Subject: Sledge for collecting lunar soil samples

Hello,

We're a small firm that builds rover test equipment to order. Several rover teams have asked us for a regolith sample collector: a sledge that the rover pushes over loose soil, and that brings back a sifted, packed sample in a removable cup. We expect about ten a year, nearly always one per customer and often with small changes.

Each run should bring back 0.17 kg of soil, packed to about 1.8 g/cm³, within 1.5 m of travel. It mustn't dig deeper than 20 mm. Stones over 20 mm must stay out of the sample and should leave the machine without help.

The rover pushes at 10 to 50 mm/s with up to 50 N. Its flat tongue is 64 mm wide and 35 mm long, up to a shoulder. It has two M5 threads, 50 mm apart and 20 mm from the shoulder, and the screws go in from below. Fitting it shouldn't mean undoing anything on the collector. One four-core cable brings two 6 V channels, switched separately and limited to 0.85 A each. Please stay within 4 W in total. A run lasts three minutes at most.

Without its cable, the collector must fit within 500 mm long, 120 mm wide and 220 mm above the soil, and weigh no more than 1 kg empty. People will pick it up full, by whatever part they can grasp, and must change the cup by hand without tools.

Most units will work in simulant beds on Earth. Some will run in a vacuum chamber at up to 120 °C, and the teams want results that carry over to lunar gravity. The dust is fine and abrasive and gets everywhere.

We'd like parts and shop work to stay under €2,500 a unit. With single orders we can't recover a large outlay before the first one ships.

Could you send us a design?

Regards,
Marta

The designer's answer:

## What one run asks for

At 1.8 g/cm³, 0.17 kg fills 94 cm³. Loose soil at about 1.5 g/cm³ would put only 0.14 kg in that volume, so the cup needs packing as well as filling. The load cases are:

- 50 N rearward on the digging edge.
- A lift by hand when full. The sledge is 0.8 kg, the sample 0.17 kg and the soil on its way about 0.6 kg, so 15 N.
- Three minutes of motor heat in a vacuum at 120 °C.

## Getting soil up

The rover already supplies force, so the soil is meant to be pushed up a fixed sloping tube. It then falls through a sieve and a hopper into the cup.

| Choice | Taken | Weighed | Why it loses |
|---|---|---|---|
| Lifting | pushed up a fixed tube | auger | needs a geared, dust-sealed drive, which seemed avoidable; the sum below says otherwise |
| Tube slope | 27.6° | 20° | the same 159 mm rise takes 436 mm of length, not 303; the sledge grows from 452 to 585 mm |
| Cup position | in line with the tube, below its outlet | beside it | 99 mm cup base plus 50 mm tube is 149 mm; the limit is 120 |
| Cup mounting | on springs, own motor | fixed to the frame | 6.5 N shakes the whole 0.8 kg at 0.8 g; on springs the full cup gets 2.9 g |

A 45° tube would be shorter, but it is steeper than loose soil lies, so the column would run back at each stop. By the sum, though, loose soil won't climb at 27.6° either: the column needs 0.6 × 9.81 × (0.46 + 0.55 × 0.89) = 5.6 N, and soil 17 mm deep gives way ahead of the lip at about ½ × 2.9 × 1500 × 9.81 × 0.017² × 0.048 = 0.3 N.

The stack sets the height. The cup's rim is at 81.5 mm, the hopper's spout at about 106 mm, the tube's outlet axis at 164 mm and the highest edge at 190 mm.

## The mouth and the tube

The tube is 50 mm across with a 1 mm wall. Its lip lies 17 mm under the sole and is bevelled inside to cut. Seen from the front, the bore is an ellipse of 48 by 42.5 mm, and 5.6 cm² of it lies in the soil. The trough below the tube's windows holds about 400 cm³, so if the soil climbed, 0.7 m of travel would fill it and 0.2 m more the cup.

Five windows along the top take out about 36 g and let a finger free a jam. The weakest section is the open trough behind the lip. There 50 N acts 44 mm below the section's centroid and gives 2.2 N m on a section modulus of 420 mm³, or 5 MPa. Strength doesn't set the wall.

The skid is 100 mm wide with a nose rolled up to a 73 mm radius. The nose is forked 52 mm wide, which leaves 1 mm on each side of the tube.

## Sifting on a 12.3° deck

Sieve and throw-off tray are one sheet. Eighty-two holes of 3 mm pass the soil. Holes of 20 mm would be enough for the stone limit, but a 25 mm stone seated in one must climb 3 mm against a stroke of 0.005 mm. A 3 mm hole holds a round 20 mm stone only up to a slope of sin⁻¹(3/20) = 8.6°, so it rolls on at 12.3°. At 12.3° soil doesn't slide unaided. With a friction of 0.55, soil needs about 0.32 g to move on Earth. The motor's weight has 4.1 g mm of unbalance, which at 12,000 rpm gives 4.1×10⁻⁶ × 1257² = 6.5 N. That is 0.8 g on the empty sledge and 0.5 g with the tube full.

## The hanging cup

The cup snaps into a four-fingered holder that hangs on four level tension springs. Each has 1.2 mm wire, a 7 mm outside diameter and nine coils: 70,000 × 1.2⁴ / (8 × 5.8³ × 9) = 10.3 N/mm. With 6 N of initial tension and 1.2 mm of stretch, each pulls 18.4 N. Upright stiffness is 4 × 18.4 / 21.8 = 3.4 N/mm. With 0.225 kg hanging, that gives about 20 Hz, far below the motor's 200 Hz, so little of the shaking is lost to the frame. The holder sags 0.7 mm on Earth and has 4.5 mm down to the skid.

## Two small motors in dust

Both drives are the same bought N30 vibration motor, dry-lubricated for vacuum. Each draws 0.33 A at 6 V, so 2 W. Counting the weight's overhang, the bushes carry about 9 N. At a friction of 0.1 on a 0.75 mm shaft radius they need 0.7 mN m, against 1 rated and 3 peak.

One closed housing design serves both, and since it covers the weight too, no shaft seal is needed. A run makes 360 J. The compaction motor and its housing hold about 9 J/K and so warm by 40 K. At 120 °C that is 160 °C, and this settles PPSU, good for 180 °C, for the holder.

## Pieces for ten a year

The €2,500 aim and single orders rule out moulds and press tools. Flat blanks also take a customer's changes by editing a file.

| Piece | Material | Process |
|---|---|---|
| Skid | 5052-H32, 2 mm | laser, nose rolled, anodised |
| Two side plates, eight brackets | 5052-H32, 1 mm | laser, bent, anodised |
| Hopper, sieve with tray | 5052-H32, 1 mm | laser, bent, anodised |
| Guide tube | 6061-T6 | sawn, mouth turned, milled, anodised |
| Cup | 6061-T6 | turned, notches milled |
| Compactor base, two motor housings | 6061-T6 | milled |
| Cup holder | PPSU | milled |
| Four springs | stainless steel 304 | close wound, open full loops |
| Two gaskets | silicone sponge | laser |

Bending asks for a 1 mm inside radius. The side plates lean in, so each bracket has its own length, which costs nothing extra on a laser. Motors, connectors, screws, rivets and ties are bought.

## Hitch and cable

The rear feet of the plates fold inward and leave 64.6 mm for the 64 mm tongue. Two 5.5 mm holes in the skid take its screws. The push pitches the tongue with about 50 N × 0.02 m = 1 N m, or at most 33 N a screw over the 15 mm to the tongue's end.

The cable runs outside the left plate, tied to its lower rail, and enters through a small window. The harness's 4.2 mm motor plugs pass that window, so it is fitted finished and tested.

## Putting it together

1. Bond the motors into their housings; press the nuts into brackets, hopper and sieve. Screw one motor to the hopper and one under the holder, and rivet the sieve into the hopper.
2. Rivet six brackets to the tube from inside the bore.
3. Bolt tube, cross brackets and hopper to the left plate, then close with the right. The pressed nuts need no tool inside.
4. Bolt the base to the skid and hook in the holder.
5. Lower the frame on and screw a block to the rear deck in the tongue's place, 64.6 mm wide between the feet and 58 mm above them, so that a spanner fits round the nuts. Bolt six feet, the rear pair against the block, and take it off. Fit the harness and snap in the cup.

For service, the cup leaves through the right plate's window.

## Check against the brief

| Target | Verdict |
|---|---|
| 0.17 kg at 1.8 g/cm³ | cup holds about 95 cm³ to the brim, so it must be packed full; to be tested |
| Within 1.5 m | missed: 0.9 m worked out, but the soil won't climb the whole tube unaided; it needs a driven auger that stalls before it can hurt a finger at mouth or windows, and whose passage for stones, power, weight and cost have to be worked out |
| No deeper than 20 mm | 17 mm with the sole lying on the soil; the skid may sink 3 mm at most, to be tested |
| Stones over 20 mm kept out | met for round stones: the holes are 3 mm and the gaps at the sieve's corners about 5 mm; a long stone thinner than those can pass endwise, and the teams must say whether they grade stones by sieve or by length |
| Stones leave without help | missed in part: those over 20 mm roll or slide off the tray but may land on the rear deck; the tray must drop them beside the skid, and its way past plates and tongue has to be worked out. Round stones of 3 to 14 mm can stay in a hole and block it, so spare holes or a wiper have to be worked out; to be tested |
| 10 to 50 mm/s | the full 1.5 m takes 150 s at the slowest, inside the three minutes, but how packing fits in between the auger's turns has to be worked out; whether the sieve keeps up at the fastest is to be tested |
| 50 N push | met for strength: 5 MPa in the tube, which yields at about 275, and under 20 MPa in the skid at the hitch, which yields at about 190; the soil's real draught to be tested |
| Fine, abrasive dust | motors sealed in their housings, sheet parts, tube and cup anodised; life to be tested |
| Tongue and screws | met, 0.3 mm a side, with the rear feet bolted up against a block, since their holes have play; nothing on the collector is undone |
| 4 W, 0.85 A a channel | met at rated torque without the auger: 4 W, 0.33 A each; that leaves nothing over, so the auger must go on the sieve motor's channel, with 2 W and 0.33 A, and run only while the compaction motor rests |
| Three minutes, vacuum, 120 °C | 160 °C worked out at the holder after one run; it must cool before the next, which is slow in a vacuum; the motor gets at least as hot, and its maker must confirm that windings, magnets and PTC bear it; to be tested |
| 500 × 120 × 220 mm | met as drawn: 452 × 100 × 190 mm; to be checked again with the auger's drive and the new tray |
| 1 kg | about 0.8 kg by estimate as drawn; auger, drive, keeper and soft mounts must share the other 0.2 kg; to be weighed |
| Lifted full, by any part | missed in part: the rear cross bracket takes it at 88 MPa, with a yield of about 190, but the cup's catches hold only about 12 N by estimate, so grasped by the cup the sledge can drop off; a keeper on the frame, sprung shut and swung aside by hand, must stop the cup's rim upward and sideways before the catches let go |
| Cup changed by hand | estimated pull 18 N clean, about 50 N in dust; to be tested |
| Lunar gravity | 0.5 g of shaking is three times the Moon's gravity, but reaches the sieve only once it hangs soft, since the brief's tongue is stiff; to be tested |
| €2,500 | not costed; served by laser-cut sheet, no tooling, bought motors and one housing design; all pieces, auger and drive included, must be priced before release |

Other weak spots, of which I accept only the last:

- The holder has no stop upward or sideways. By estimate, a knock over about 20 N sideways on the cup's rim sets a spring. The keeper must prevent that too.
- The hopper outlet's front corners reach about 28 mm from the cup's axis and the cup's bore only 23.5 mm, so some soil may miss. The outlet must be narrowed until all its corners lie inside the bore.
- The rover's tongue must hang on isolators below 40 Hz, or the rover's mass stills the sieve. The brief's tongue has none, so hopper and sieve must hang in the frame on soft mounts of their own.
- Deep cold isn't asked for, and would stiffen the silicone gaskets.

The model that follows has no auger, keeper, soft mounts, new tray or narrower outlet yet. Next, with all four holding up its release:

1. Try the bare tube in simulant, then lay out the auger and its drive.
2. Fit the keeper and lift a full sledge by its cup.
3. Hang the hopper and run it with the tongue clamped solid.
4. Lay out the new tray and the narrower outlet, and time stony soil over tray and sieve, to choose between spare holes and a wiper.

design.py (build123d, millimetres) builds the pieces and their assembly, and ends with product, the parts list, where each made piece names the folder of its shop programs. Its other words: bodies: what moves as one, the first standing still; joins: how the copies of a body hold; joints: a tree, each at 0 in the pose drawn; holds_by: the pair that keeps a setting, or hand, or load; stops: copies that meet at the end of a range; springs: their two ends; cables: drawn only; order: each copy with the way it comes from, and how far; show: about six seconds of the product at work; set: formed after fitting; in_place: wound, tied or threaded where it sits; yearly: how many are made in a year; spec: the ratings, loads, sizes and flows of such a product; drives: what moves each axis; tools: tool points with their payload. Part 1 of 2:

FILE: design.py
"""Lunar regolith sample collector: a pushed sledge with a scoop tube, a shaken sieve and a shaken sample cup.

Sizes: x to the right, y forward from the skid's rear edge, z up from the sole.
At work the sole lies on the soil and the lip digs in; on a hard floor it stands on the lip and two rear bolt heads.
"""
from math import acos, atan2, cos, degrees, hypot, pi, radians, sin, sqrt, tan

from build123d import *
from build123d.topology import SkipClean


# Sheet and fasteners
SHEET = 1
BEND_R = 1
CORNER_R = 2
M2_HOLE, M3_HOLE, M5_HOLE, RIVET_HOLE = 2.4, 3.4, 5.5, 3.2
# Across flats, head, nut, washer diameter and thickness, pitch: ISO 4017, DIN 934, ISO 10673
HEXAGON = {
    2: (4, 1.4, 1.6, 4.5, 0.3, 0.4),
    3: (5.5, 2, 2.4, 6, 0.5, 0.5),
    5: (8, 3.5, 4, 10, 1, 0.8),
}
MOTOR_SCREW, FRAME_BOLT, FOOT_BOLT, BASE_BOLT = (2, 6), (3, 6), (3, 8), (5, 14)
PAN_HEAD_D, PAN_HEAD_H = 4, 1.6  # ISO 7045 M2
INSERT_D, INSERT_LENGTH = 3, 4  # heat-set M2 inserts in the holder, on which the motor housing's ears bear
RIVET_D, RIVET_HEAD_D, RIVET_HEAD_H = 3, 6, 1.2  # BS 4620, universal head
PRESS_HOLE, PRESS_SHANK = {2: 3.2, 3: 4.2}, 0.9  # the nuts inside the frame and the hopper are pressed into their sheet

# Skid
SKID_T, SKID_W, SKID_FLAT, SKID_CORNER_R = 2, 100, 370, 5
NOSE_R, NOSE_ANGLE = 73, 54.5
FORK_W, FORK_START, FORK_DEPTH, FORK_ANGLE = 52, 14.5, 33, 15  # the throat starts so far along the nose
HITCH_Y, HITCH_PITCH = 20, 50  # two M5 holes in the rear deck, for the host's tongue

# Side plates, as (y, z)
PLATE_X, PLATE_LEAN, PLATE_TOE = 42.9, 3.1, 0.9
PLATE_REAR, PLATE_FRONT, PLATE_GAP = 2.5, 368.5, 0.3
KNEE_Z, BROW = 37.5, (80.5, 179.5)
ARCH_TO, ARCH_Z = 134, 27.5
FOOT_LENGTH, FOOT_RELIEF_W, FOOT_RELIEF_Z, FOOT_PITCH = 24.5, 3, 5.8, 15.5
FEET = [  # rear end, x of the bolts, x of the edge
    (PLATE_REAR, 36.3, 32.3),
    (ARCH_TO, 46, 50),
    (PLATE_FRONT - FOOT_LENGTH, 43, 47),
]
RAIL_TOP, SILL_Z = 43, 19
CUP_WINDOW = [(47, RAIL_TOP), (150, RAIL_TOP), (196.5, 104.3), (138.2, 134.3), (92.4, 127.5)]
FRONT_WINDOW = [(195.5, 41.5), (238.5, SILL_Z), (334.5, SILL_Z), (339, 28.5), (221.3, 90.5)]
HOPPER_WINDOW = [(96, 143.7), (129.7, 148.5), (127.5, 163), (93.7, 158.3)]
CABLE_WINDOW = [(157.3, SILL_Z), (194.5, SILL_Z), (167.3, 33.2)]
WINDOW_R = 1.5

# Guide tube; s runs down its axis from the outlet, t is square to it
TUBE_OUTLET, TUBE_SLOPE = (136.8, 163.8), 27.6
TUBE_D, TUBE_WALL, TUBE_LENGTH = 50, 1, 342.5
LIP_LAND, LIP_BEVEL = 0.4, 1.6  # the mouth cuts the soil and is bevelled inside
WINDOWS, WINDOW_FIRST, WINDOW_PITCH, WINDOW_LENGTH, WINDOW_FLOOR, WINDOW_CORNER_R = 5, 45.5, 56.5, 41.5, 6, 5
EDGE_T = 4.5  # the plates' sloping edge
SLOT_FROM, SLOT_TO = 13.5, 18.7  # t of the slots' ends

# Brackets
TUBE_FLANGE, TUBE_BOLT_DROP = 16, 11
UPPER = [  # s of the middle, width, bolts and rivets from the middle
    (9.5, 30.5, (-6, 6), (-3.6, 8.6)),
    (151, 20, (-5, 5), (0,)),
    (264, 21, (-5.5, 5.5), (0,)),
]
LOWER = [
    (18.5, 20, (-5, 5), (0,)),
    (151, 21, (-5.5, 5.5), (0,)),
    (264, 21, (-5.5, 5.5), (0,)),
]
REAR_W, REAR_FLANGE, REAR_BOLT_DROP, REAR_BOLTS = 20.4, 13, 8, (-5, 5)  # flanges long enough for their pressed nuts
MIDDLE_AT, MIDDLE_SLOPE = (172.1, 71), 52.7
MIDDLE_W, MIDDLE_FLANGE, MIDDLE_BOLT_DROP, MIDDLE_BOLTS = 30, 15.7, 9.3, (-9, 9)
TIE_X, TIE_SLOT, TIE_SLOT_PITCH, MIDDLE_TIE_AT = -17.2, (1.2, 10), 3.6, -3.5

# Hopper; f runs up its floor from the spout
OUTLET_AT, OUTLET_REAR, OUTLET_HALF_W = (99.5, 112), 60.7, 21
SPOUT_AT, FLOOR_SLOPE, FLOOR_LENGTH = (101.5, 105.8), 50, 62.2
BACK_SLOPE, BACK_LIP = 63.4, 4.4
FLARE_Y, FLARE_Z = 3.4, 10.3  # the side walls open toward the front and upward
WALL_TOP_Z = 171.5
EAR_EDGE = 5  # from each pressed nut to the ear's top and ends; the M3 nut needs 4.8
HOPPER_BOLT, HOPPER_BOLT_PITCH, HOPPER_BOLT_SLOPE = (119.2, 169.9), 16.7, 19.4
TUBE_PLAY = 0.8
TAB_HALF_W, TAB_END = 15.5, -21.5
SHAKER_F = 23

# Sieve and tray; v runs up the sheet from the tray's front edge, n is square to it
SIEVE_AT, SIEVE_SLOPE = (65.2, 126), 12.3
SIEVE_LENGTH, SIEVE_FRONT_HALF_W, SIEVE_CORNER_R, NECK_HALF_W = 59.5, 22.3, 3, 16.6
SIEVE_FLANGE_FROM, SIEVE_FLANGE_TO, SIEVE_FLANGE_H, SIEVE_FLANGE_CUT = 9.5, 54.8, 10.3, 4
SIEVE_RIVETS, SIEVE_RIVET_N = (15.6, 32.3, 49), 5.6
TRAY_LENGTH, TRAY_FLANGE_H, TRAY_BOLT, TRAY_RIVET = 36.9, 11.1, (-5.2, 6), (10.3, -14.4)
HEM_HALF_W, HEM_LEG, HEM_R = 29.5, 7, 1
SIFT_D, SIFT_PITCH, SIFT_FROM, SIFT_ROW = 3, 5, 3.6, 4.4  # small enough that a 20 mm stone rolls on
SIFT_HOLES = [(SIFT_PITCH * (i + k % 2 / 2), SIFT_FROM + SIFT_ROW * k) for k in range(12) for i in range(3 if k < 4 else 4)]  # staggered, and wider toward the tube

# Compactor; r runs out along a diagonal, t across it
COMPACTOR_Y = 80.3
MILLED_R, ROUND_R = 1.6, 1  # inside corners, rounded edges
BASE_BOLT_R, BASE_FOOT_D, BASE_PAD_D, BASE_H, BASE_LIFT = 60, 14, 13.8, 4, 1.2
BASE_SIDE, BASE_BLEND_R, DIAMOND_HOLE, DIAMOND_SIDE, DIAMOND_RIB_T, DIAMOND_RIB_H, SPOKE_W = 80, 14, 44, 55, 3.3, 5.5, 7.5
BASE_RIB_T, BASE_WALL_H, BASE_RAMP, BASE_RAMP_R, BASE_TOP, WALL_LEDGE, RIB_LEDGE = 2.2, 7.2, 15.5, 8, 14, 3, 2.5  # the ribs end low enough for the coils at full travel
LEAD_GAP_W, LEAD_GAP_ANGLE = 20, 135  # the diamond's rib is cut away under the compaction motor's leads
WASHER_SEAT_D = 10.5
ANCHOR_R, ANCHOR_D, ANCHOR_W, ANCHOR_TOP_R, ANCHOR_EDGE_R, ANCHOR_BLEND_R = 52, 4.6, 3.2, 2, 0.8, 3.2
SPRING_Z, EYE_D, EYE_MOUTH = 21, 2, 3  # the eyes are countersunk, so that the hooks bear inside them
HOLDER_Z, HOLDER_FLOOR, HOLDER_R, HOLDER_BLEND_R, FINGER_W, FINGER_TOP, FINGER_CORNER_R = 18.5, 6, 27.4, 6, 14, 28.5, 5
POCKET_DEPTH, POCKET_RIB, POCKET_TO, POCKET_R = 1.5, 1.8, 22, 3.2
FINGER_SLOT, FINGER_SLOT_Z, FINGER_SLOT_PITCH = (2, 12), 15, 8
LUG_R, LUG_T, LUG_TOP = 30, 2, 26
BOSS_W, BOSS_MOAT, BOSS_BLEND_R = 3.2, 3, 2  # the boss round the lug's eye, and the ring milled clear round it
CUP_D, CUP_H, CUP_WALL, CUP_FLOOR, CUP_EDGE_R, CUP_PLAY = 48.5, 57, 0.8, 1, 1.5, 0.2
BEAD_Z, BEAD_H, BEAD_ANGLE, BEAD_CREST, FINGER_FLARE = 20, 0.5, 8, 0.6, 0.2  # each finger springs as a whole, and its bead snaps into a notch of the cup
NOTCH_Z, NOTCH_H, NOTCH_DEPTH = 16.8, 4, 0.35  # one behind each finger
CUP_BAND_WALL, CUP_BAND_TO, CUP_BAND_TAPER = 1.2, 22, 3  # the wall is thicker up to the notches
SPRING_WIRE, SPRING_D, SPRING_COILS = 1.2, 7, 9
SPRING_STRETCH, SPRING_TENSION = 1.2, 6  # close wound, with so many newtons of initial tension
HOOK_MOUTH = 2  # a full loop at each end, open so far that it threads over the rim of an eye

# Vibration motor, N30 can, and its housing
CAN_W, CAN_H, CAN_FRONT, CAN_LENGTH, CAN_EDGE_R = 12, 10, 7, 20, 0.7  # seated toward the tail, so that the weight clears the housing's nose with all its end play
CAN_HOLE_D, CAN_HOLE_PITCH, CAN_CAP, CAN_SEAM, CAN_VENT, CAN_VENT_PITCH = 1, 8.4, 1.2, 0.2, (1.6, 0.6, 0.8), 5
SHAFT_D, BUSH_D, BUSH_H = 1.5, 4, 0.6
WEIGHT_D, WEIGHT_FROM, WEIGHT_LENGTH, WEIGHT_OFFSET, WEIGHT_CRIMP = 5.7, CAN_FRONT + 0.8, 6, 1.5, (2.5, 0.6, 0.6)
TERMINAL_D, TERMINAL_LENGTH, TERMINAL_PITCH = 0.5, 2.1, 1.4
HOUSING_H, HOUSING_HALF, HOUSING_W, HOUSING_END_W, HOUSING_WALL, HOUSING_NOSE, HOUSING_CORNER_R = 12, 15.9, 14.8, 12.8, 1.2, 1.5, 1.2
HOUSING_WIDE_FROM, HOUSING_WIDE_TO = -12.5, 7.5  # where the walls step out
CAN_PLAY, SEAT_PAST = 0.05, 0.7  # milled seat of the N30 can
CAN_SLIDE = 0.5  # the can drops in so far forward, its pins clear of the wall, and is pushed back to the seat's tail
GASKET_T, GASKET_ROOM, GASKET_BULGE, GASKET_WINDOW = 1, 0.65, 0.5, (6.4, 5)  # squeezed under the rim and the can, while the ears bear on metal
HOUSING_SCREWS = [(18.6, 0), (-18.6, 0), (0, 10.2), (0, -10.2)]
EAR_T, EAR_W, EAR_REACH, GUSSET_T, GUSSET_H = 2, 7, 5.4, 1, 8
SOCKET_Z, SOCKET_D, SOCKET_BORE, SOCKET_BACK, SOCKET_KEY = 7, 4.8, 3.4, 0.6, 0.6  # keyed socket in the housing's tail
LATCH_AT, LATCH_W, LATCH_H = 1.2, 0.8, 0.3
MOTOR_PLUG_D, MOTOR_PLUG_GRIP, MOTOR_PLUG_PLAY = 4.2, 4.5, 0.03
LEAD_SOCKET_LENGTH = 8  # the compaction motor's leads leave through a soft boot, and end in a socket under the front rail tie

# Cable, plug and ties
CABLE_D, WIRE_D = 6, 1
PLUG_AT, PLUG_TILT = (-10.2, -184, 16.6), 16
PLUG_D, PLUG_LENGTH, PLUG_BORE, PLUG_DEPTH, PLUG_NECK_D, PLUG_NECK = 20, 20.5, 15.6, 11, 10.5, 6.5
PLUG_GROOVES, PLUG_GROOVE_R, INSULATOR_T = (4.8, 10.4), 0.9, 5
PIN_D, PIN_CIRCLE_R, PIN_SETBACK, PIN_CLOCK = 2.2, 5, 1.5, -94
PINS = 4  # one more place stays empty, as the key
TIE_W, TIE_T, TIE_HEAD = 3.2, 1, (3.2, 2.6)  # low heads, tails cut off
RAIL_TIES, CABLE_Z = (68, 130.3), 36


# ---- Reference planes. A sheet's plane is its middle.

def slope(y, z, angle):
    """x across, y forward and rising at the angle, z square to both."""
    return Plane(origin=(0, y, z), x_dir=(1, 0, 0), z_dir=(0, -sin(radians(angle)), cos(radians(angle))))


def at(plane, x, y, z=0):
    return plane.from_local_coords((x, y, z))


def left(point):
    return Vector(-point.X, point.Y, point.Z)


def hand(thing, side):
    """A right-hand point or plane, or its mirror image if side is -1."""
    if side > 0:
        return thing
    return Plane(origin=left(thing.origin), z_dir=left(thing.z_dir)) if isinstance(thing, Plane) else left(thing)


def reverse(plane):
    return Plane(origin=plane.origin, x_dir=plane.x_dir, z_dir=-plane.z_dir)


def inside(frame, plane):
    """The plane in the frame's coordinates."""
    origin = frame.to_local_coords(plane.origin)
    return Plane(origin=origin, z_dir=frame.to_local_coords(plane.origin + plane.z_dir) - origin)


def across(plane, point):
    """Where a line along x through the point meets the plane."""
    point = Vector(point)
    return point + Vector((plane.origin - point).dot(plane.z_dir) / plane.z_dir.X, 0, 0)


def at_height(a, b, z):
    """The point of the line through a and b at that height."""
    return a + (b - a) * ((z - a.Z) / (b.Z - a.Z))


SIDES = (1, -1)
PLATE = Plane(origin=(PLATE_X, 0, 0), z_dir=(1, tan(radians(PLATE_TOE)), tan(radians(PLATE_LEAN))))
LINING = PLATE.offset(-SHEET)
FOOT = Plane.XY.offset(SKID_T + SHEET / 2)
TUBE = slope(*TUBE_OUTLET, -TUBE_SLOPE)
SIEVE_TOP = slope(*SIEVE_AT, SIEVE_SLOPE)
FLOOR_OUTSIDE = slope(*SPOUT_AT, FLOOR_SLOPE)
HOPPER_WALL = Plane(origin=(OUTLET_HALF_W, *OUTLET_AT), z_dir=(-1, tan(radians(FLARE_Y)), tan(radians(FLARE_Z)))).offset(SHEET / 2)
STRAP_T = TUBE_D / 2 + SHEET
REAR_SLOPE = degrees(atan2(BROW[1] - KNEE_Z, BROW[0] - PLATE_REAR))


def seat(plane, along, height, side):
    """A bracket's own frame: on the outside of its web, z toward the flanges."""
    return Plane(origin=at(plane, 0, along, height), x_dir=(1, 0, 0), z_dir=plane.z_dir * side)


STRAPS = {  # frame, width, flange, drop of the bolts, bolts, rivets, tie
    **{f"upper {k + 1}": (seat(TUBE, s, STRAP_T, -1), w, TUBE_FLANGE, TUBE_BOLT_DROP, [-b for b in bolts], [-r for r in rivets], None)
       for k, (s, w, bolts, rivets) in enumerate(UPPER)},
    **{f"lower {k + 1}": (seat(TUBE, s, -STRAP_T, 1), w, TUBE_FLANGE, TUBE_BOLT_DROP, bolts, rivets, None if k else 0)
       for k, (s, w, bolts, rivets) in enumerate(LOWER)},
    "rear": (seat(slope(PLATE_REAR, KNEE_Z, REAR_SLOPE), REAR_W / 2, 0, -1), REAR_W, REAR_FLANGE, REAR_BOLT_DROP, REAR_BOLTS, (), None),
    "middle": (seat(slope(*MIDDLE_AT, MIDDLE_SLOPE), 0, 0, -1), MIDDLE_W, MIDDLE_FLANGE, MIDDLE_BOLT_DROP, MIDDLE_BOLTS, (), -MIDDLE_TIE_AT),
}

# Bolts and rivets of the right side, as points in the middle of the outer sheet
STRAP_BOLTS = {name: [across(PLATE, at(frame, 0, b, drop)) for b in bolts] for name, (frame, _, _, drop, bolts, _, _) in STRAPS.items()}
HOPPER_BOLTS = [across(PLATE, at(slope(*HOPPER_BOLT, -HOPPER_BOLT_SLOPE), 0, k * HOPPER_BOLT_PITCH)) for k in (-1, 0, 1)]
TRAY_BOLTS = [across(PLATE, at(SIEVE_TOP, 0, *TRAY_BOLT))]
PLATE_BOLTS = [*(p for points in STRAP_BOLTS.values() for p in points), *HOPPER_BOLTS, *TRAY_BOLTS]
FOOT_BOLTS = [Vector(x, y + (FOOT_LENGTH + k * FOOT_PITCH) / 2, FOOT.origin.Z) for y, x, _ in FEET for k in (-1, 1)]
WALL_RIVETS = [across(HOPPER_WALL, at(SIEVE_TOP, 0, v, SIEVE_RIVET_N)) for v in SIEVE_RIVETS]
TRAY_RIVETS = [at(SIEVE_TOP, side * TRAY_RIVET[0], TRAY_RIVET[1]) for side in SIDES]
UPPER_RIVETS = [s + r for s, _, _, rivets in UPPER for r in rivets]
LOWER_RIVETS = [s + r for s, _, _, rivets in LOWER for r in rivets]
DIAGONALS = (45, 135, 225, 315)


# ---- Sheet-metal features, used inside a BuildPart

def bend(a, b, start, end):
    """The bend between the sheets a and b, whose normals point into it, from start to end. Gives its two edges: on a, on b."""
    radius, dot = BEND_R + SHEET / 2, a.z_dir.dot(b.z_dir)
    da, db = a.origin.dot(a.z_dir) + radius, b.origin.dot(b.z_dir) + radius
    centre = (a.z_dir * (da - db * dot) + b.z_dir * (db - da * dot)) / (1 - dot * dot)
    way = a.z_dir.cross(b.z_dir).normalized()
    ends = [centre + way * (Vector(p) - centre).dot(way) for p in (start, end)]
    section = Face(Wire.make_polygon([p - a.z_dir * r for p, r in zip((*ends, *ends[::-1]), (BEND_R, BEND_R, BEND_R + SHEET, BEND_R + SHEET))]))
    revolve(section, Axis(centre, way), a.z_dir.get_angle(b.z_dir))
    return [[p - plane.z_dir * radius for p in ends] for plane in (a, b)]


def rounded(corners):
    """A face through (x, y) or (x, y, radius) corners."""
    face = Face(Wire.make_polygon([c[:2] for c in corners]))
    for x, y, radius in (c for c in corners if len(c) > 2):
        face = face.fillet_2d(radius, [face.vertices().sort_by_distance((x, y, 0))[0]])
    return face if face.normal_at().Z > 0 else -face


def outline(plane, corners):
    """Corners in space, each a point or (point, radius), as a face for a sketch on the plane."""
    pairs = [c if isinstance(c, tuple) else (c,) for c in corners]
    return rounded([(*tuple(plane.to_local_coords(point))[:2], *radius) for point, *radius in pairs])


def wall(plane, corners):
    with BuildSketch(plane) as sketch:
        add(outline(plane, corners))
    extrude(sketch.sketch, amount=SHEET / 2, both=True)


def pierce(plane, points, diameter):
    with BuildSketch(plane) as sketch:
        with Locations([tuple(plane.to_local_coords(p))[:2] for p in points]):
            Circle(diameter / 2)
    extrude(sketch.sketch, amount=SHEET, both=True, mode=Mode.SUBTRACT)


def flange(plane, root, way, length):
    """A flange with rounded corners that leaves the bend's edge square, on the side of way."""
    along = (root[1] - root[0]).normalized()
    out = plane.z_dir.cross(along)
    out *= length if out.dot(Vector(way)) > 0 else -length
    wall(plane, [*root, (root[1] + out, CORNER_R), (root[0] + out, CORNER_R)])


# ---- Frame

def nose(angle):
    """The plane that touches the middle of the skid's nose at that angle."""
    radius = NOSE_R - SKID_T / 2
    return slope(SKID_FLAT + radius * sin(radians(angle)), NOSE_R - radius * cos(radians(angle)), angle)


TIP_R = (SKID_W - FORK_W) / 4
NOSE_MID_R = NOSE_R - SKID_T / 2
SKID_HOLES = [(p.X * side, p.Y) for p in FOOT_BOLTS for side in SIDES]
BASE_HOLES = [(BASE_BOLT_R * cos(radians(a)), COMPACTOR_Y + BASE_BOLT_R * sin(radians(a))) for a in DIAGONALS]
HITCH_HOLES = [(side * HITCH_PITCH / 2, HITCH_Y) for side in SIDES]


def make_skid():
    def seen(length, angle):  # a length along the nose, on the plane that touches it at the angle
        return NOSE_MID_R * sin(length / NOSE_MID_R - radians(angle))

    nose_length = NOSE_MID_R * radians(NOSE_ANGLE)
    tip_angle = NOSE_ANGLE - degrees(TIP_R / NOSE_MID_R) / 2
    with BuildPart() as skid:
        with BuildSketch():
            Rectangle(SKID_W, SKID_FLAT, align=(Align.CENTER, Align.MIN))
            fillet(vertices().group_by(Axis.Y)[0], SKID_CORNER_R)
            with Locations(SKID_HOLES):
                Circle(M3_HOLE / 2, mode=Mode.SUBTRACT)
            with Locations(BASE_HOLES + HITCH_HOLES):
                Circle(M5_HOLE / 2, mode=Mode.SUBTRACT)
        extrude(amount=SKID_T)
        with BuildSketch(Plane.XZ.offset(-SKID_FLAT)):
            Rectangle(SKID_W, SKID_T, align=(Align.CENTER, Align.MIN))
        revolve(axis=Axis((0, SKID_FLAT, NOSE_R), (1, 0, 0)), revolution_arc=NOSE_ANGLE + 1)
        throat, widest = seen(FORK_START, FORK_ANGLE), seen(FORK_START + FORK_DEPTH, FORK_ANGLE)
        with BuildSketch(nose(FORK_ANGLE)):
            with Locations((0, widest)):
                Ellipse(widest - throat, FORK_W / 2, rotation=90)
                Rectangle(FORK_W, NOSE_R, align=(Align.CENTER, Align.MIN))
        extrude(amount=NOSE_R / 2, both=True, mode=Mode.SUBTRACT)
        with BuildSketch(nose(tip_angle)):
            with Locations((0, seen(nose_length - TIP_R, tip_angle))):
                Rectangle(SKID_W, 2 * TIP_R, align=(Align.CENTER, Align.MIN))
                with GridLocations(SKID_W - 2 * TIP_R, 0, 2, 1):
                    Circle(TIP_R, mode=Mode.SUBTRACT)
        extrude(amount=2 * SKID_T, both=True, mode=Mode.SUBTRACT)
    return skid.part


def make_right_plate():
    def point(y, z):
        return across(PLATE, (0, y, z))

    def on_tube(s, t):
        return across(PLATE, at(TUBE, 0, s, t))

    with BuildPart() as plate:
        roots = []
        for y, _, edge in FEET:
            start, end = point(y, SKID_T), point(y + FOOT_LENGTH, SKID_T)
            root, sole = bend(PLATE if edge > start.X else reverse(PLATE), FOOT, start, end)
            wall(FOOT, [*sole, *((Vector(edge, p.Y, p.Z), CORNER_R) for p in sole[::-1])])
            roots.append(root)
        rear, middle, front = roots
        low = SKID_T + PLATE_GAP
        after, before = middle[1].Y, front[0].Y
        tabs = [(s - w / 2, s + w / 2) for s, w, _, _ in UPPER]
        chin = on_tube(tabs[-1][1], 0)
        wall(PLATE, [
            *rear, (point(rear[1].Y, ARCH_Z), WINDOW_R), (point(middle[0].Y, ARCH_Z), WINDOW_R), *middle,
            point(after, FOOT_RELIEF_Z), point(after + FOOT_RELIEF_W, FOOT_RELIEF_Z), point(after + FOOT_RELIEF_W, low),
            point(before - FOOT_RELIEF_W, low), point(before - FOOT_RELIEF_W, FOOT_RELIEF_Z), point(before, FOOT_RELIEF_Z), *front,
            on_tube(tabs[-1][1], (front[1].Y - chin.Y) / TUBE.z_dir.Y),
            *[(on_tube(s, t), SHEET) for start, end in tabs[::-1]
              for s, t in ((end, EDGE_T), (end, STRAP_T), (start, STRAP_T), (start, EDGE_T))][1:-1],
            (point(*BROW), SHEET), point(rear[0].Y, KNEE_Z),
        ])
        with BuildSketch(PLATE):
            for window in (CUP_WINDOW, FRONT_WINDOW, HOPPER_WINDOW, CABLE_WINDOW):
                add(outline(PLATE, [(point(*corner), WINDOW_R) for corner in window]))
            for s in (s + b for s, _, bolts, _ in UPPER for b in bolts):
                a, b = (PLATE.to_local_coords(on_tube(s, t)) for t in (SLOT_FROM, SLOT_TO))
                with Locations(tuple((a + b) / 2)[:2]):
                    SlotCenterToCenter(SLOT_TO - SLOT_FROM, M3_HOLE, degrees(atan2(b.Y - a.Y, b.X - a.X)))
        extrude(amount=SHEET, both=True, mode=Mode.SUBTRACT)
        slotted = [p for name, points in STRAP_BOLTS.items() if name.startswith("upper") for p in points]
        pierce(PLATE, [p for p in PLATE_BOLTS if p not in slotted], M3_HOLE)
        pierce(FOOT, FOOT_BOLTS, M3_HOLE)
    return plate.part


def make_left_plate():
    with BuildPart() as plate:
        add(mirror(make_right_plate(), Plane.YZ, mode=Mode.PRIVATE))
    return plate.part


def strap(name):
    """A U bracket between the plates, whose flanges follow their lean."""
    frame, width, depth, _, _, rivets, tie = STRAPS[name]
    web = Plane.XY.offset(SHEET / 2)
    with BuildPart() as bracket:
        edges = []
        for side in SIDES:
            cheek = reverse(inside(frame, hand(LINING, side)))
            edge, root = bend(web, cheek, *(across(cheek, (0, y, 0)) for y in (-width / 2, width / 2)))
            flange(cheek, root, (0, 0, 1), depth - BEND_R - SHEET)
            pierce(cheek, [frame.to_local_coords(hand(p, side)) for p in STRAP_BOLTS[name]], PRESS_HOLE[3])
            edges += edge[::side]
        wall(web, edges)
        if rivets:
            pierce(web, [Vector(0, r) for r in rivets], RIVET_HOLE)
        if tie is not None:
            with BuildSketch(web):
                with Locations((TIE_X, tie)), GridLocations(TIE_SLOT_PITCH, 0, 2, 1):
                    SlotOverall(*TIE_SLOT[::-1], rotation=90)
            extrude(amount=SHEET, both=True, mode=Mode.SUBTRACT)
    return bracket.part


def make_top_upper_bracket():
    return strap("upper 1")


def make_middle_upper_bracket():
    return strap("upper 2")


def make_front_upper_bracket():
    return strap("upper 3")


def make_top_lower_bracket():
    return strap("lower 1")


def make_middle_lower_bracket():
    return strap("lower 2")


def make_front_lower_bracket():
    return strap("lower 3")


def make_rear_cross_bracket():
    return strap("rear")


def make_middle_cross_bracket():
    return strap("middle")


# ---- The soil's way: tube, hopper, sieve, cup

WINDOW_STARTS = [WINDOW_FIRST + k * WINDOW_PITCH for k in range(WINDOWS)]


def make_guide_tube():
    """The crown of each hoop is a face of its own."""
    outer, inner = (Wire([Edge.make_circle(r, Plane.XZ, a, a + 120) for a in (30, 150, 270)]) for r in (TUBE_D / 2, TUBE_D / 2 - TUBE_WALL))
    with SkipClean(), BuildPart() as tube:
        extrude(Face(outer, [inner]), amount=TUBE_LENGTH, dir=(0, 1, 0), clean=False)
        with BuildSketch():
            Polygon((0, TUBE_LENGTH - LIP_BEVEL), (TUBE_D / 2 - TUBE_WALL, TUBE_LENGTH - LIP_BEVEL), (TUBE_D / 2 - LIP_LAND, TUBE_LENGTH), (0, TUBE_LENGTH), align=None)
        revolve(axis=Axis.Y, clean=False, mode=Mode.SUBTRACT)
        with BuildSketch(Plane.YZ):
            with Locations([(s, WINDOW_FLOOR) for s in WINDOW_STARTS]):
                RectangleRounded(WINDOW_LENGTH, TUBE_D, WINDOW_CORNER_R, align=Align.MIN)
        extrude(amount=TUBE_D, both=True, clean=False, mode=Mode.SUBTRACT)
        for rivets, way in ((UPPER_RIVETS, 1), (LOWER_RIVETS, -1)):
            with BuildSketch():
                with Locations([(0, s) for s in rivets]):
                    Circle(RIVET_HOLE / 2)
            extrude(amount=way * TUBE_D, clean=False, mode=Mode.SUBTRACT)
    return tube.part


SHAKER = Plane(origin=at(FLOOR_OUTSIDE, 0, SHAKER_F), x_dir=(1, 0, 0), z_dir=-FLOOR_OUTSIDE.z_dir)


def make_hopper():
    """One blank: the floor, two walls with an ear and a lip each; the right lip runs on as the back, which ends in a tab."""
    floor = FLOOR_OUTSIDE.offset(SHEET / 2)
    back_outside = slope(OUTLET_REAR, OUTLET_AT[1], BACK_SLOPE)
    back = reverse(back_outside.offset(-SHEET / 2))
    tab = SIEVE_TOP.offset(-1.5 * SHEET)
    back_length = (WALL_TOP_Z - OUTLET_AT[1]) / sin(radians(BACK_SLOPE))
    ear_line = slope(*HOPPER_BOLT, -HOPPER_BOLT_SLOPE)
    ear_ends = [way * (HOPPER_BOLT_PITCH + EAR_EDGE) for way in (-1, 1)]
    with BuildPart() as hopper:
        floor_edges = []
        for side in SIDES:
            cheek, ear = hand(HOPPER_WALL, side), hand(LINING, side)
            edge, front = bend(floor, cheek, *(across(cheek, at(floor, 0, f)) for f in (SHEET, FLOOR_LENGTH)))
            floor_edges += edge[::side]
            top, ear_root = bend(cheek, reverse(ear), *(across(ear, at(ear_line, 0, end, -EAR_EDGE)) for end in ear_ends))
            wall(ear, [*ear_root, *((across(ear, at(ear_line, 0, end, EAR_EDGE)), CORNER_R) for end in ear_ends[::-1])])
            pierce(ear, [hand(p, side) for p in HOPPER_BOLTS], PRESS_HOLE[3])
            rear, lip = bend(cheek, back, *(across(cheek, at(back_outside, 0, f)) for f in (SHEET, back_length)))
            down = (rear[0] - rear[1]).normalized()
            wall(cheek, [front[0], front[1], top[1] + down * SHEET * 2, top[1], top[0], top[0] + down * SHEET, rear[1], rear[0]])
            pierce(cheek, [hand(p, side) for p in WALL_RIVETS], RIVET_HOLE)
            inward = back.z_dir.cross(down)
            inward *= (BACK_LIP - BEND_R - SHEET) * (1 if inward.X * side < 0 else -1)
            if side < 0:
                wall(back, [*lip, lip[1] + inward, lip[0] + inward])
                continue
            shelf, tab_root = bend(reverse(back), reverse(tab), *(Vector(x, *SIEVE_AT) for x in (TAB_HALF_W, -TAB_HALF_W)))
            wall(tab, [*tab_root, *((at(tab, p.X, TAB_END), CORNER_R) for p in tab_root[::-1])])
            pierce(tab, TRAY_RIVETS, RIVET_HOLE)
            notch, foot = (at_height(lip[0] + inward, lip[1] + inward, z) for z in (shelf[0].Z - SHEET, lip[0].Z))
            seam = Vector(SHEET / 4, 0, 0)
            wall(back, [*lip, lip[1] + inward, notch, Vector(shelf[0].X, notch.Y, notch.Z), *shelf,
                        Vector(shelf[1].X, notch.Y, notch.Z), left(notch) + seam, left(foot) + seam])
        wall(floor, floor_edges)
        pierce(floor, [at(SHAKER, *p) for p in HOUSING_SCREWS], PRESS_HOLE[2])
        tilt = FLOOR_SLOPE + TUBE_SLOPE
        centre = TUBE.origin + TUBE.y_dir * ((floor.origin - TUBE.origin).dot(floor.z_dir) / TUBE.y_dir.dot(floor.z_dir))
        with BuildSketch(floor):
            with Locations(floor.to_local_coords(centre)):
                Ellipse((TUBE_D / 2 + TUBE_PLAY) / sin(radians(tilt)), TUBE_D / 2 + TUBE_PLAY, rotation=90)
        extrude(amount=SHEET, both=True, mode=Mode.SUBTRACT)
    return hopper.part


def make_sieve():
    """The sieve and the throw-off tray are one sheet."""
    deck = Plane.XY.offset(-SHEET / 2)
    with BuildPart() as sieve:
        rim = {}
        for side in SIDES:
            cheek = reverse(inside(SIEVE_TOP, hand(LINING, side)))
            tray, root = bend(deck, cheek, *(across(cheek, (0, v, 0)) for v in (-TRAY_LENGTH, 0)))
            wall(cheek, [*root, *((across(cheek, (0, p.Y, TRAY_FLANGE_H)), SHEET) for p in root[::-1])])
            pierce(cheek, [SIEVE_TOP.to_local_coords(hand(p, side)) for p in TRAY_BOLTS], PRESS_HOLE[3])
            cheek = inside(SIEVE_TOP, hand(HOPPER_WALL.offset(SHEET), side))
            edge, root = bend(deck, cheek, *(across(cheek, (0, v, 0)) for v in (SIEVE_FLANGE_FROM, SIEVE_FLANGE_TO)))
            wall(cheek, [*root, *((across(cheek, (0, v, n)), CORNER_R) for v, n in (
                (SIEVE_FLANGE_TO, SIEVE_FLANGE_H), (SIEVE_FLANGE_FROM + SIEVE_FLANGE_CUT, SIEVE_FLANGE_H), (SIEVE_FLANGE_FROM, SIEVE_FLANGE_H - SIEVE_FLANGE_CUT)))])
            pierce(cheek, [SIEVE_TOP.to_local_coords(hand(p, side)) for p in WALL_RIVETS], RIVET_HOLE)
            rim[side] = [
                at(deck, side * HEM_HALF_W, -TRAY_LENGTH), *tray, at(deck, side * NECK_HALF_W, tray[1].Y), at(deck, side * NECK_HALF_W, edge[0].Y), *edge,
                at(deck, side * SIEVE_FRONT_HALF_W, edge[1].Y), (at(deck, side * SIEVE_FRONT_HALF_W, SIEVE_LENGTH), SIEVE_CORNER_R),
            ]
        wall(deck, rim[1] + rim[-1][::-1])
        with BuildSketch(Plane.YZ):  # open hem; 5052 takes no tighter one
            with Locations((-TRAY_LENGTH, -SHEET - HEM_R)):
                Circle(HEM_R + SHEET)
                Circle(HEM_R, mode=Mode.SUBTRACT)
                Rectangle(HEM_LEG, HEM_LEG, align=(Align.MIN, Align.CENTER), mode=Mode.SUBTRACT)
            with Locations((-TRAY_LENGTH, -SHEET - 2 * HEM_R)):
                Rectangle(HEM_LEG, SHEET, align=(Align.MIN, Align.MAX))
        extrude(amount=HEM_HALF_W, both=True)
        for diameter, holes in ((SIFT_D, SIFT_HOLES), (RIVET_HOLE, [TRAY_RIVET])):
            pierce(deck, [Vector(side * x, v) for x, v in holes for side in (SIDES if x else (1,))], diameter)
    return sieve.part


def make_cup():
    bore, band = CUP_D / 2 - CUP_WALL, CUP_D / 2 - CUP_BAND_WALL
    with BuildPart() as cup:
        with BuildSketch(Plane.XZ):
            add(rounded([
                (0, 0), (CUP_D / 2, 0, CUP_EDGE_R), (CUP_D / 2, CUP_H), (bore, CUP_H), (bore, CUP_BAND_TO + CUP_BAND_TAPER),
                (band, CUP_BAND_TO), (band, CUP_FLOOR, CUP_EDGE_R - CUP_WALL), (0, CUP_FLOOR),
            ]))
        revolve(axis=Axis.Z)
        with BuildSketch(Plane.XY.offset(NOTCH_Z)):
            with PolarLocations(CUP_D / 2, 4):
                Rectangle(2 * NOTCH_DEPTH, FINGER_W)
        extrude(amount=NOTCH_H, mode=Mode.SUBTRACT)
    return cup.part


# ---- Compactor

def diagonal(corners, angle=45):
    """Corners (r, t) or (r, t, radius) on the diagonal at that angle, as x and y."""
    c, s = cos(radians(angle)), sin(radians(angle))
    return [(r * c - t * s, r * s + t * c, *radius) for r, t, *radius in corners]


def eye(width):
    """Cuts a spring eye along z through a lug so wide, inside a BuildPart."""
    land = width / 2 - (EYE_MOUTH - EYE_D) / 2
    with BuildPart(mode=Mode.PRIVATE) as cutter:
        with BuildSketch(Plane.XZ):
            Polygon((0, -width / 2), (EYE_MOUTH / 2, -width / 2), (EYE_D / 2, -land), (EYE_D / 2, land), (EYE_MOUTH / 2, width / 2), (0, width / 2), align=None)
        revolve(axis=Axis.Z)
    add(cutter.part, mode=Mode.SUBTRACT)


def cells(r, t, wall):
    """The two triangles beside a diagonal: beyond r, t from it, and so far inside the walls' middle."""
    reach = ANCHOR_R - wall * sqrt(2)
    return [diagonal([(r, side * t, MILLED_R), (reach - t, side * t, MILLED_R), (r, side * (reach - r), MILLED_R)]) for side in SIDES]


# One quarter of the base
WALL_AT, ANCHOR_Z = ANCHOR_R / sqrt(2), SPRING_Z - SKID_T
ANCHOR_IN, ANCHOR_OUT, ANCHOR_TOP = ANCHOR_R - ANCHOR_D / 2, ANCHOR_R + ANCHOR_D / 2, ANCHOR_Z + ANCHOR_D / 2
ANCHOR_END = [(ANCHOR_OUT, -ANCHOR_W / 2, ANCHOR_EDGE_R), (ANCHOR_OUT, ANCHOR_W / 2, ANCHOR_EDGE_R)]
ANCHOR_PLAN = diagonal([(ANCHOR_IN, -ANCHOR_W / 2), *ANCHOR_END, (ANCHOR_IN, ANCHOR_W / 2)])
ANCHOR_ROOT, BAY_TIP = ANCHOR_R + BASE_RIB_T / sqrt(2) - ANCHOR_W / 2, ANCHOR_R - BASE_RIB_T / sqrt(2) - BASE_RIB_T / 2
BASE_BAY = diagonal([(BASE_RIB_T / 2, BASE_RIB_T / 2, MILLED_R), (BAY_TIP, BASE_RIB_T / 2, MILLED_R), (BASE_RIB_T / 2, BAY_TIP, MILLED_R)])
BASE_CELLS = cells(DIAMOND_HOLE / 2 + DIAMOND_RIB_T, BASE_RIB_T / 2, BASE_RIB_T / 2)
BASE_WINDOWS = cells(DIAMOND_SIDE / 2, SPOKE_W / 2, BASE_RIB_T)
WALL_RAMP = [(WALL_AT - BASE_RAMP, BASE_WALL_H), (WALL_AT - WALL_LEDGE, BASE_TOP)]
RIB_RAMP = [(DIAMOND_SIDE / 2, DIAMOND_RIB_H), (ANCHOR_R - RIB_LEDGE, BASE_TOP)]
LEAD_GAP = diagonal([(r, side * LEAD_GAP_W / 2, MILLED_R) for r, side in (
    (DIAMOND_HOLE / 4, -1), (DIAMOND_SIDE / 2, -1), (DIAMOND_SIDE / 2, 1), (DIAMOND_HOLE / 4, 1))], LEAD_GAP_ANGLE)
BASE_DIAMOND = [corner for a in DIAGONALS for corner in diagonal([(DIAMOND_HOLE / 2, DIAMOND_HOLE / 2, MILLED_R)], a)]
BASE_WALLS = [corner for a in DIAGONALS for corner in diagonal([
    (ANCHOR_ROOT, -ANCHOR_W / 2, ANCHOR_BLEND_R), *ANCHOR_END, (ANCHOR_ROOT, ANCHOR_W / 2, ANCHOR_BLEND_R)], a)]


def base_outline():
    with BuildSketch(mode=Mode.PRIVATE) as plate:
        Rectangle(BASE_SIDE, BASE_SIDE)
        with PolarLocations(BASE_BOLT_R, 4, 45):
            Circle(BASE_FOOT_D / 2)
        fillet([v for v in vertices() if abs(max(abs(v.X), abs(v.Y)) - BASE_SIDE / 2) < 1e-6], BASE_BLEND_R)
    return plate.face()


def make_compactor_base():
    (foot, low), (top, high) = WALL_RAMP
    ribs = [Plane(Rot(0, 0, angle) * Plane.XZ.location) for angle in DIAGONALS]
    with BuildPart() as base:
        with BuildSketch(Plane.XY.offset(BASE_LIFT)):
            add(base_outline())
        extrude(amount=BASE_H - BASE_LIFT)
        fillet(base.faces().sort_by(Axis.Z)[-1].edges(), ROUND_R)
        with PolarLocations(BASE_BOLT_R, 4, 45):
            Cylinder(BASE_PAD_D / 2, BASE_LIFT, align=(Align.CENTER, Align.CENTER, Align.MIN))
            Hole(M5_HOLE / 2)
        with BuildSketch(Plane.XY.offset(BASE_H)):
            add(rounded(BASE_WALLS))
        extrude(amount=BASE_TOP - BASE_H)
        with BuildPart(mode=Mode.PRIVATE) as blend:
            with BuildSketch(Plane.XY.offset(BASE_H)):
                Rectangle(2 * BASE_SIDE, 2 * BASE_SIDE)
            extrude(amount=-ROUND_R)
            with BuildSketch(Plane.XY.offset(BASE_H)):
                add(rounded(BASE_WALLS))
            extrude(amount=2 * ROUND_R)
            fillet(blend.faces().filter_by(Plane.XY).sort_by(Axis.Z)[1].inner_wires()[0].edges(), ROUND_R)
            split(bisect_by=Plane.XY.offset(BASE_H))
        add(blend.part)
        with BuildSketch(Plane.XY.offset(BASE_H)):
            with PolarLocations(BASE_BOLT_R, 4, 45):
                Circle(WASHER_SEAT_D / 2)
        extrude(amount=ROUND_R, mode=Mode.SUBTRACT)
        for angle in DIAGONALS:
            with BuildSketch(Plane(Rot(0, 0, angle - 45) * Plane.XZ.offset(WALL_AT).location)):
                add(rounded([(-top, ANCHOR_TOP), (-top, high), (-foot, low, BASE_RAMP_R), (foot, low, BASE_RAMP_R), (top, high), (top, ANCHOR_TOP)]))
            extrude(amount=SPOKE_W, both=True, mode=Mode.SUBTRACT)
        for rib in ribs:
            with BuildSketch(rib):
                add(rounded([(DIAMOND_HOLE / 4, DIAMOND_RIB_H), *RIB_RAMP, (RIB_RAMP[1][0], ANCHOR_TOP), (DIAMOND_HOLE / 4, ANCHOR_TOP)]))
            extrude(amount=SPOKE_W, both=True, mode=Mode.SUBTRACT)
        for floor, rim, pockets in ((DIAMOND_RIB_H, ANCHOR_TOP, [BASE_BAY]), (BASE_H, DIAMOND_RIB_H, BASE_CELLS), (0, BASE_H, BASE_WINDOWS)):
            with BuildSketch(Plane.XY.offset(floor)):
                with PolarLocations(0, 4):
                    add([rounded(corners) for corners in pockets])
            extrude(amount=rim - floor, mode=Mode.SUBTRACT)
        with BuildSketch(Plane.XY.offset(BASE_H)):
            add(rounded(LEAD_GAP))
        extrude(amount=BASE_TOP, mode=Mode.SUBTRACT)
        with BuildSketch():
            add(rounded(BASE_DIAMOND))
        extrude(amount=ANCHOR_TOP, mode=Mode.SUBTRACT)
        with BuildPart(mode=Mode.PRIVATE) as anchor:
            with BuildSketch(Plane.XY.offset(BASE_TOP)):
                add(rounded(ANCHOR_PLAN))
            extrude(amount=ANCHOR_TOP - BASE_TOP)
            with BuildSketch(ribs[0]):
                add(rounded([(ANCHOR_IN, 0), (ANCHOR_OUT, 0), (ANCHOR_OUT, ANCHOR_TOP, ANCHOR_TOP_R), (ANCHOR_IN, ANCHOR_TOP, ANCHOR_TOP_R)]))
            extrude(amount=ANCHOR_W, both=True, mode=Mode.INTERSECT)
            with Locations(ribs[0].location * Pos(ANCHOR_R, ANCHOR_Z)):
                eye(ANCHOR_W)
        with PolarLocations(0, 4):
            add(anchor.part)
    return base.part


# One arm of the holder, along x
FINGER_X, LUG_Z = CUP_D / 2 + CUP_PLAY, SPRING_Z - HOLDER_Z
CREST_X, CREST_Z = FINGER_X - BEAD_H, BEAD_Z + BEAD_H / tan(radians(BEAD_ANGLE))
BEAD_LEAD_IN = [(CREST_X, CREST_Z + BEAD_CREST), (FINGER_X + FINGER_FLARE, FINGER_TOP)]
FINGER_FACE = [(-FINGER_W / 2, 0), (FINGER_W / 2, 0), (FINGER_W / 2, FINGER_TOP, FINGER_CORNER_R), (-FINGER_W / 2, FINGER_TOP, FINGER_CORNER_R)]
RIB_FLANKS = [(BOSS_W, -FINGER_CORNER_R), (LUG_T, 2 * LUG_Z)]  # the rib's width, and the height from which it holds
POCKET_HALF_W, POCKET_FROM = FINGER_W / 2 - POCKET_RIB, POCKET_RIB / sqrt(2)
FLOOR_POCKET = [(x, y, POCKET_R) for x, y in (
    (POCKET_FROM, 0), (POCKET_FROM + POCKET_HALF_W, -POCKET_HALF_W), (POCKET_TO, -POCKET_HALF_W), (POCKET_TO, POCKET_HALF_W), (POCKET_FROM + POCKET_HALF_W, POCKET_HALF_W))]


def lug_outline():
    """The rib on a finger's back, as (x, z): it runs from the lug's round end up to the finger's face."""
    turn = atan2(LUG_TOP - LUG_Z, HOLDER_R - LUG_R) - acos(LUG_Z / hypot(HOLDER_R - LUG_R, LUG_TOP - LUG_Z))
    heel = LUG_R + LUG_Z * tan((turn + pi / 2) / 2)
    return rounded([(HOLDER_R, 0), (heel, 0, LUG_Z), (HOLDER_R, LUG_TOP)])

def make_cup_holder():
    """A cross along x and y, with a finger at each end."""
    with BuildPart() as holder:
        with BuildSketch():
            with PolarLocations(0, 2, 0, 180):
                Rectangle(2 * FINGER_X, FINGER_W)
            fillet(vertices().sort_by_distance((0, 0, 0))[:4], HOLDER_BLEND_R)
        extrude(amount=HOLDER_FLOOR)
        with BuildSketch(Plane.XY.offset(HOLDER_FLOOR)):
            with PolarLocations(0, 4):
                add(rounded(FLOOR_POCKET))
        extrude(amount=-POCKET_DEPTH, mode=Mode.SUBTRACT)
        with BuildPart(mode=Mode.PRIVATE) as finger:
            with BuildSketch(Plane.YZ.offset(CREST_X)):
                add(rounded(FINGER_FACE))
            extrude(amount=HOLDER_R - CREST_X)
            fillet(finger.faces().sort_by(Axis.X)[-1].edges().filter_by_position(Axis.Z, SHEET, FINGER_TOP), ROUND_R)
            with BuildSketch(Plane.XZ):
                add(rounded([(0, 0), (FINGER_X, 0), (FINGER_X, BEAD_Z), (CREST_X, CREST_Z), *BEAD_LEAD_IN, (0, FINGER_TOP)]))
            extrude(amount=FINGER_W, both=True, mode=Mode.SUBTRACT)
            with BuildSketch(Plane.YZ):
                with Locations((0, FINGER_SLOT_Z)), GridLocations(FINGER_SLOT_PITCH, 0, 2, 1):
                    SlotOverall(*FINGER_SLOT[::-1], rotation=90)
            extrude(amount=HOLDER_R, mode=Mode.SUBTRACT)
            with BuildSketch(Plane.XZ):
                add(lug_outline())
            extrude(amount=BOSS_W / 2 + ROUND_R, both=True)
            for width, start in RIB_FLANKS:
                with BuildPart(mode=Mode.PRIVATE) as flanks:
                    with BuildSketch(Plane.YZ.offset(HOLDER_R)):
                        with Locations([(side * (width + FINGER_W) / 2, start) for side in SIDES]):
                            RectangleRounded(FINGER_W, 2 * FINGER_TOP, BOSS_BLEND_R, align=(Align.CENTER, Align.MIN))
                    extrude(amount=FINGER_W)
                    fillet(flanks.edges().group_by(Axis.X)[0], ROUND_R)
                add(flanks.part, mode=Mode.SUBTRACT)
            for side in SIDES:
                with BuildSketch(Plane.XZ.offset(side * LUG_T / 2)):
                    with Locations((LUG_R, LUG_Z)):
                        Circle(LUG_Z + BOSS_MOAT)
                        Circle(LUG_Z, mode=Mode.SUBTRACT)
                        Rectangle(FINGER_W, FINGER_W, align=Align.MIN, mode=Mode.INTERSECT)
                        with Locations((0, LUG_Z + BOSS_MOAT / 2)):
                            Circle(BOSS_MOAT / 2)
                extrude(amount=side * BOSS_W, mode=Mode.SUBTRACT)
            with Locations(Plane.XZ.location * Pos(LUG_R, LUG_Z)):
                eye(BOSS_W)
        with PolarLocations(0, 4):
            add(finger.part)
        with Locations(HOUSING_SCREWS):
            Hole(INSERT_D / 2)
    return holder.part


def hook_seat(width):
    """How far beyond an eye's centre the wire's middle lies, when the hook bears in an eye so wide."""
    bore, land = SPRING_D / 2 - SPRING_WIRE, width - (EYE_MOUTH - EYE_D)
    return bore - sqrt(bore ** 2 - land ** 2 / 4) + (SPRING_WIRE - EYE_D) / 2


SPRING_FROM, SPRING_TO = LUG_R - hook_seat(BOSS_W), ANCHOR_R + hook_seat(ANCHOR_W)
SPRING_LENGTH = SPRING_TO - SPRING_FROM


def make_spring():
    with BuildPart() as spring:
        with BuildSketch():
            Circle(SPRING_D / 2)
            Circle(SPRING_D / 2 - SPRING_WIRE, mode=Mode.SUBTRACT)
        extrude(amount=SPRING_LENGTH)
    return spring.part


# ---- Vibration motors; x along the shaft, z away from the face that they are screwed to

CAN_TAIL, AXIS_Z = CAN_FRONT - CAN_LENGTH, GASKET_ROOM + CAN_H / 2
SEAT_Z, TERMINAL_X = GASKET_ROOM + CAN_H, CAN_TAIL - TERMINAL_LENGTH
EARS = [(0, HOUSING_HALF), (90, HOUSING_W / 2), (180, HOUSING_HALF), (270, HOUSING_W / 2)]  # angle, root
EAR_POCKET_W = EAR_W - 2 * GUSSET_T


def oblong(x0, x1, width):
    """A milled pocket along x."""
    return rounded([(x, y, MILLED_R) for x, y in ((x0, -width / 2), (x1, -width / 2), (x1, width / 2), (x0, width / 2))])


def housing_outline(ears=False):
    """The walls step out round the can."""
    side, end, step = HOUSING_W / 2, HOUSING_END_W / 2, (HOUSING_W - HOUSING_END_W) / 2

    def ear(angle, root):
        return diagonal([(root, -EAR_W / 2, MILLED_R), (root + EAR_REACH, -EAR_W / 2), (root + EAR_REACH, EAR_W / 2), (root, EAR_W / 2, MILLED_R)], angle) * ears

    flank = [
        (HOUSING_HALF, end, HOUSING_CORNER_R), (HOUSING_WIDE_TO + step, end, MILLED_R), (HOUSING_WIDE_TO, side, HOUSING_CORNER_R), *ear(*EARS[1]),
        (HOUSING_WIDE_FROM, side, HOUSING_CORNER_R), (HOUSING_WIDE_FROM - step, end, MILLED_R), (-HOUSING_HALF, end, HOUSING_CORNER_R),
    ]
    return rounded([*ear(*EARS[0]), *flank, *ear(*EARS[2]), *((x, -y, *radius) for x, y, *radius in flank[::-1])])


def housing_pockets():
    """The can's seat, and the room for the weight and the socket."""
    return [oblong(CAN_TAIL - SEAT_PAST, CAN_FRONT + CAN_SLIDE + SEAT_PAST, CAN_W + 2 * CAN_PLAY),
            oblong(HOUSING_WALL - HOUSING_HALF, HOUSING_HALF - HOUSING_WALL, HOUSING_END_W - 2 * HOUSING_WALL)]


def make_motor_housing():
    with BuildPart() as housing:
        with BuildSketch():
            add(housing_outline(ears=True))
        extrude(amount=GUSSET_H)
        for angle, root in EARS:
            turn = Rot(0, 0, angle)
            with BuildSketch(Plane(turn * Plane.XZ.location)):
                add(rounded([(root, GUSSET_H), (root + EAR_REACH, EAR_T), (root + EAR_REACH, GUSSET_H)]))
            extrude(amount=EAR_W, both=True, mode=Mode.SUBTRACT)
            with BuildSketch(Plane(turn * Pos(0, 0, EAR_T))):
                add(oblong(root, root + 2 * EAR_REACH, EAR_POCKET_W))
            extrude(amount=GUSSET_H, mode=Mode.SUBTRACT)
        with BuildSketch(Plane.XY.offset(GUSSET_H)):
            add(housing_outline())
        extrude(amount=HOUSING_H - GUSSET_H)
        fillet(housing.faces().sort_by(Axis.Z)[-1].edges(), ROUND_R)
        with BuildSketch(Plane.XZ):
            add(rounded([(HOUSING_HALF, HOUSING_H - HOUSING_NOSE), (HOUSING_HALF, HOUSING_H), (HOUSING_HALF - HOUSING_NOSE, HOUSING_H)]))
        extrude(amount=HOUSING_W, both=True, mode=Mode.SUBTRACT)
        with Locations(HOUSING_SCREWS):
            Hole(M2_HOLE / 2)
        with BuildSketch():
            Rectangle(2 * (HOUSING_HALF + GASKET_BULGE), HOUSING_W + 2 * GASKET_BULGE)
        extrude(amount=GASKET_ROOM, mode=Mode.SUBTRACT)
        with BuildSketch():
            add(housing_pockets())
        extrude(amount=SEAT_Z, mode=Mode.SUBTRACT)
        with BuildSketch(Plane.YZ.offset(CAN_TAIL)):
            with Locations((0, SOCKET_Z)):
                Circle(SOCKET_D / 2)
        extrude(amount=-HOUSING_HALF, mode=Mode.SUBTRACT)
    return housing.part


def make_motor_gasket():
    """As cut; the window clears the weight."""
    with BuildPart() as gasket:
        with BuildSketch():
            add(housing_outline())
            with Locations((WEIGHT_FROM + WEIGHT_LENGTH / 2, 0)):
                RectangleRounded(*GASKET_WINDOW, GASKET_T / 2, mode=Mode.SUBTRACT)
        extrude(amount=GASKET_T)
    return gasket.part


def on_axis(x, z=AXIS_Z):
    """The plane across the motor at x."""
    return Plane(origin=(x, 0, z), x_dir=(0, 1, 0), z_dir=(1, 0, 0))


TERMINALS = [(side * TERMINAL_PITCH / 2, 0) for side in SIDES]


def make_motor_can():
    with BuildPart() as can:
        with BuildSketch(on_axis(CAN_TAIL)) as section:
            Circle(CAN_W / 2)
            Rectangle(2 * CAN_W, CAN_H, mode=Mode.INTERSECT)
            fillet(vertices(), 2 * CAN_EDGE_R)
        extrude(amount=CAN_LENGTH)
        fillet(can.edges().filter_by(Plane.YZ), CAN_EDGE_R)
        with BuildSketch(on_axis(CAN_TAIL + CAN_CAP)):
            Circle(CAN_W)
            add(offset(section.sketch_local, -CAN_SEAM, mode=Mode.PRIVATE), mode=Mode.SUBTRACT)
        extrude(amount=CAN_SEAM, mode=Mode.SUBTRACT)
        with Locations((CAN_FRONT - CAN_LENGTH / 5, 0, SEAT_Z)), GridLocations(0, CAN_VENT_PITCH, 1, 2):
            Box(*CAN_VENT, mode=Mode.SUBTRACT)
        with BuildSketch(on_axis(CAN_FRONT)):
            with GridLocations(CAN_HOLE_PITCH, 0, 2, 1):
                Circle(CAN_HOLE_D / 2)
        extrude(amount=-CAN_HOLE_D, mode=Mode.SUBTRACT)
        with BuildSketch(on_axis(CAN_FRONT)):
            Circle(BUSH_D / 2)
        extrude(amount=BUSH_H)
        with BuildSketch(on_axis(CAN_TAIL + CAN_CAP / 2)):
            Circle(SHAFT_D / 2 + 0.02)
        extrude(amount=CAN_LENGTH + BUSH_H, mode=Mode.SUBTRACT)
        with BuildSketch(on_axis(CAN_TAIL, SOCKET_Z)):
            with Locations(TERMINALS):
                Circle(TERMINAL_D / 2)
        extrude(amount=-TERMINAL_LENGTH)
    return can.part


def make_motor_rotor():
    """The shaft, with its plated tungsten weight crimped on."""
    start = CAN_TAIL + CAN_CAP / 2 + BUSH_H / 3
    with BuildPart() as rotor:
        with BuildSketch(on_axis(WEIGHT_FROM, AXIS_Z - WEIGHT_OFFSET)):
            Circle(WEIGHT_D / 2)
        extrude(amount=WEIGHT_LENGTH)
        with Locations((WEIGHT_FROM + WEIGHT_LENGTH / 2, 0, AXIS_Z - WEIGHT_OFFSET + WEIGHT_D / 2)):
            Box(*WEIGHT_CRIMP, mode=Mode.SUBTRACT)
        with BuildSketch(on_axis(start)):
            Circle(SHAFT_D / 2)
        extrude(amount=WEIGHT_FROM + WEIGHT_LENGTH - start)
    return rotor.part


def plug_nose(play, mode):
    """The plug's nose, with its latch bead and the flat that keys it, inside a BuildPart."""
    radius, depth = SOCKET_BORE / 2 - play, HOUSING_HALF + CAN_TAIL - SOCKET_BACK
    with BuildPart(mode=Mode.PRIVATE) as nose:
        with BuildSketch(Plane.XZ):
            Polygon((0, 0), (radius, 0), (radius, LATCH_AT), (radius + LATCH_H, LATCH_AT + play), (radius, LATCH_AT + LATCH_W), (radius, depth), (0, depth), align=None)
        revolve(axis=Axis.Z)
        split(bisect_by=Plane.XZ.offset(SOCKET_KEY - radius))
    with Locations(on_axis(-HOUSING_HALF, SOCKET_Z)):
        add(nose.part, mode=mode)


def make_motor_socket():
    """It stands over the motor's two pins, flush with the housing's tail."""
    with BuildPart() as socket:
        with BuildSketch(on_axis(CAN_TAIL, SOCKET_Z)):
            Circle(SOCKET_D / 2 - MOTOR_PLUG_PLAY)
            with Locations(TERMINALS):
                Circle(TERMINAL_D / 2, mode=Mode.SUBTRACT)
        extrude(amount=-HOUSING_HALF - CAN_TAIL)
        plug_nose(0, Mode.SUBTRACT)
    return socket.part


def make_motor_boot():
    """A silicone bush over the soldered pins. It ends flush with the housing's tail, clear of the screw."""
    with BuildPart() as boot:
        with BuildSketch(on_axis(CAN_TAIL, SOCKET_Z)):
            Circle(SOCKET_D / 2)
            with Locations(TERMINALS):
                Circle(WIRE_D / 2, mode=Mode.SUBTRACT)
        extrude(amount=-HOUSING_HALF - CAN_TAIL)
    return boot.part


def make_lead_socket():
    """The socket's mouth and pins in a body of their own, crimped to two leads."""
    with BuildPart() as socket:
        with BuildSketch(on_axis(-HOUSING_HALF, SOCKET_Z)):
            Circle(SOCKET_D / 2)
        extrude(amount=LEAD_SOCKET_LENGTH)
        fillet(socket.edges().sort_by(Axis.X)[-1], LATCH_H)
        plug_nose(0, Mode.SUBTRACT)
        for diameter, length, mode in ((TERMINAL_D, -TERMINAL_LENGTH, Mode.ADD), (WIRE_D, LEAD_SOCKET_LENGTH, Mode.SUBTRACT)):
            with BuildSketch(on_axis(CAN_TAIL, SOCKET_Z)):
                with Locations(TERMINALS):
                    Circle(diameter / 2)
            extrude(amount=length, mode=mode)
    return socket.part
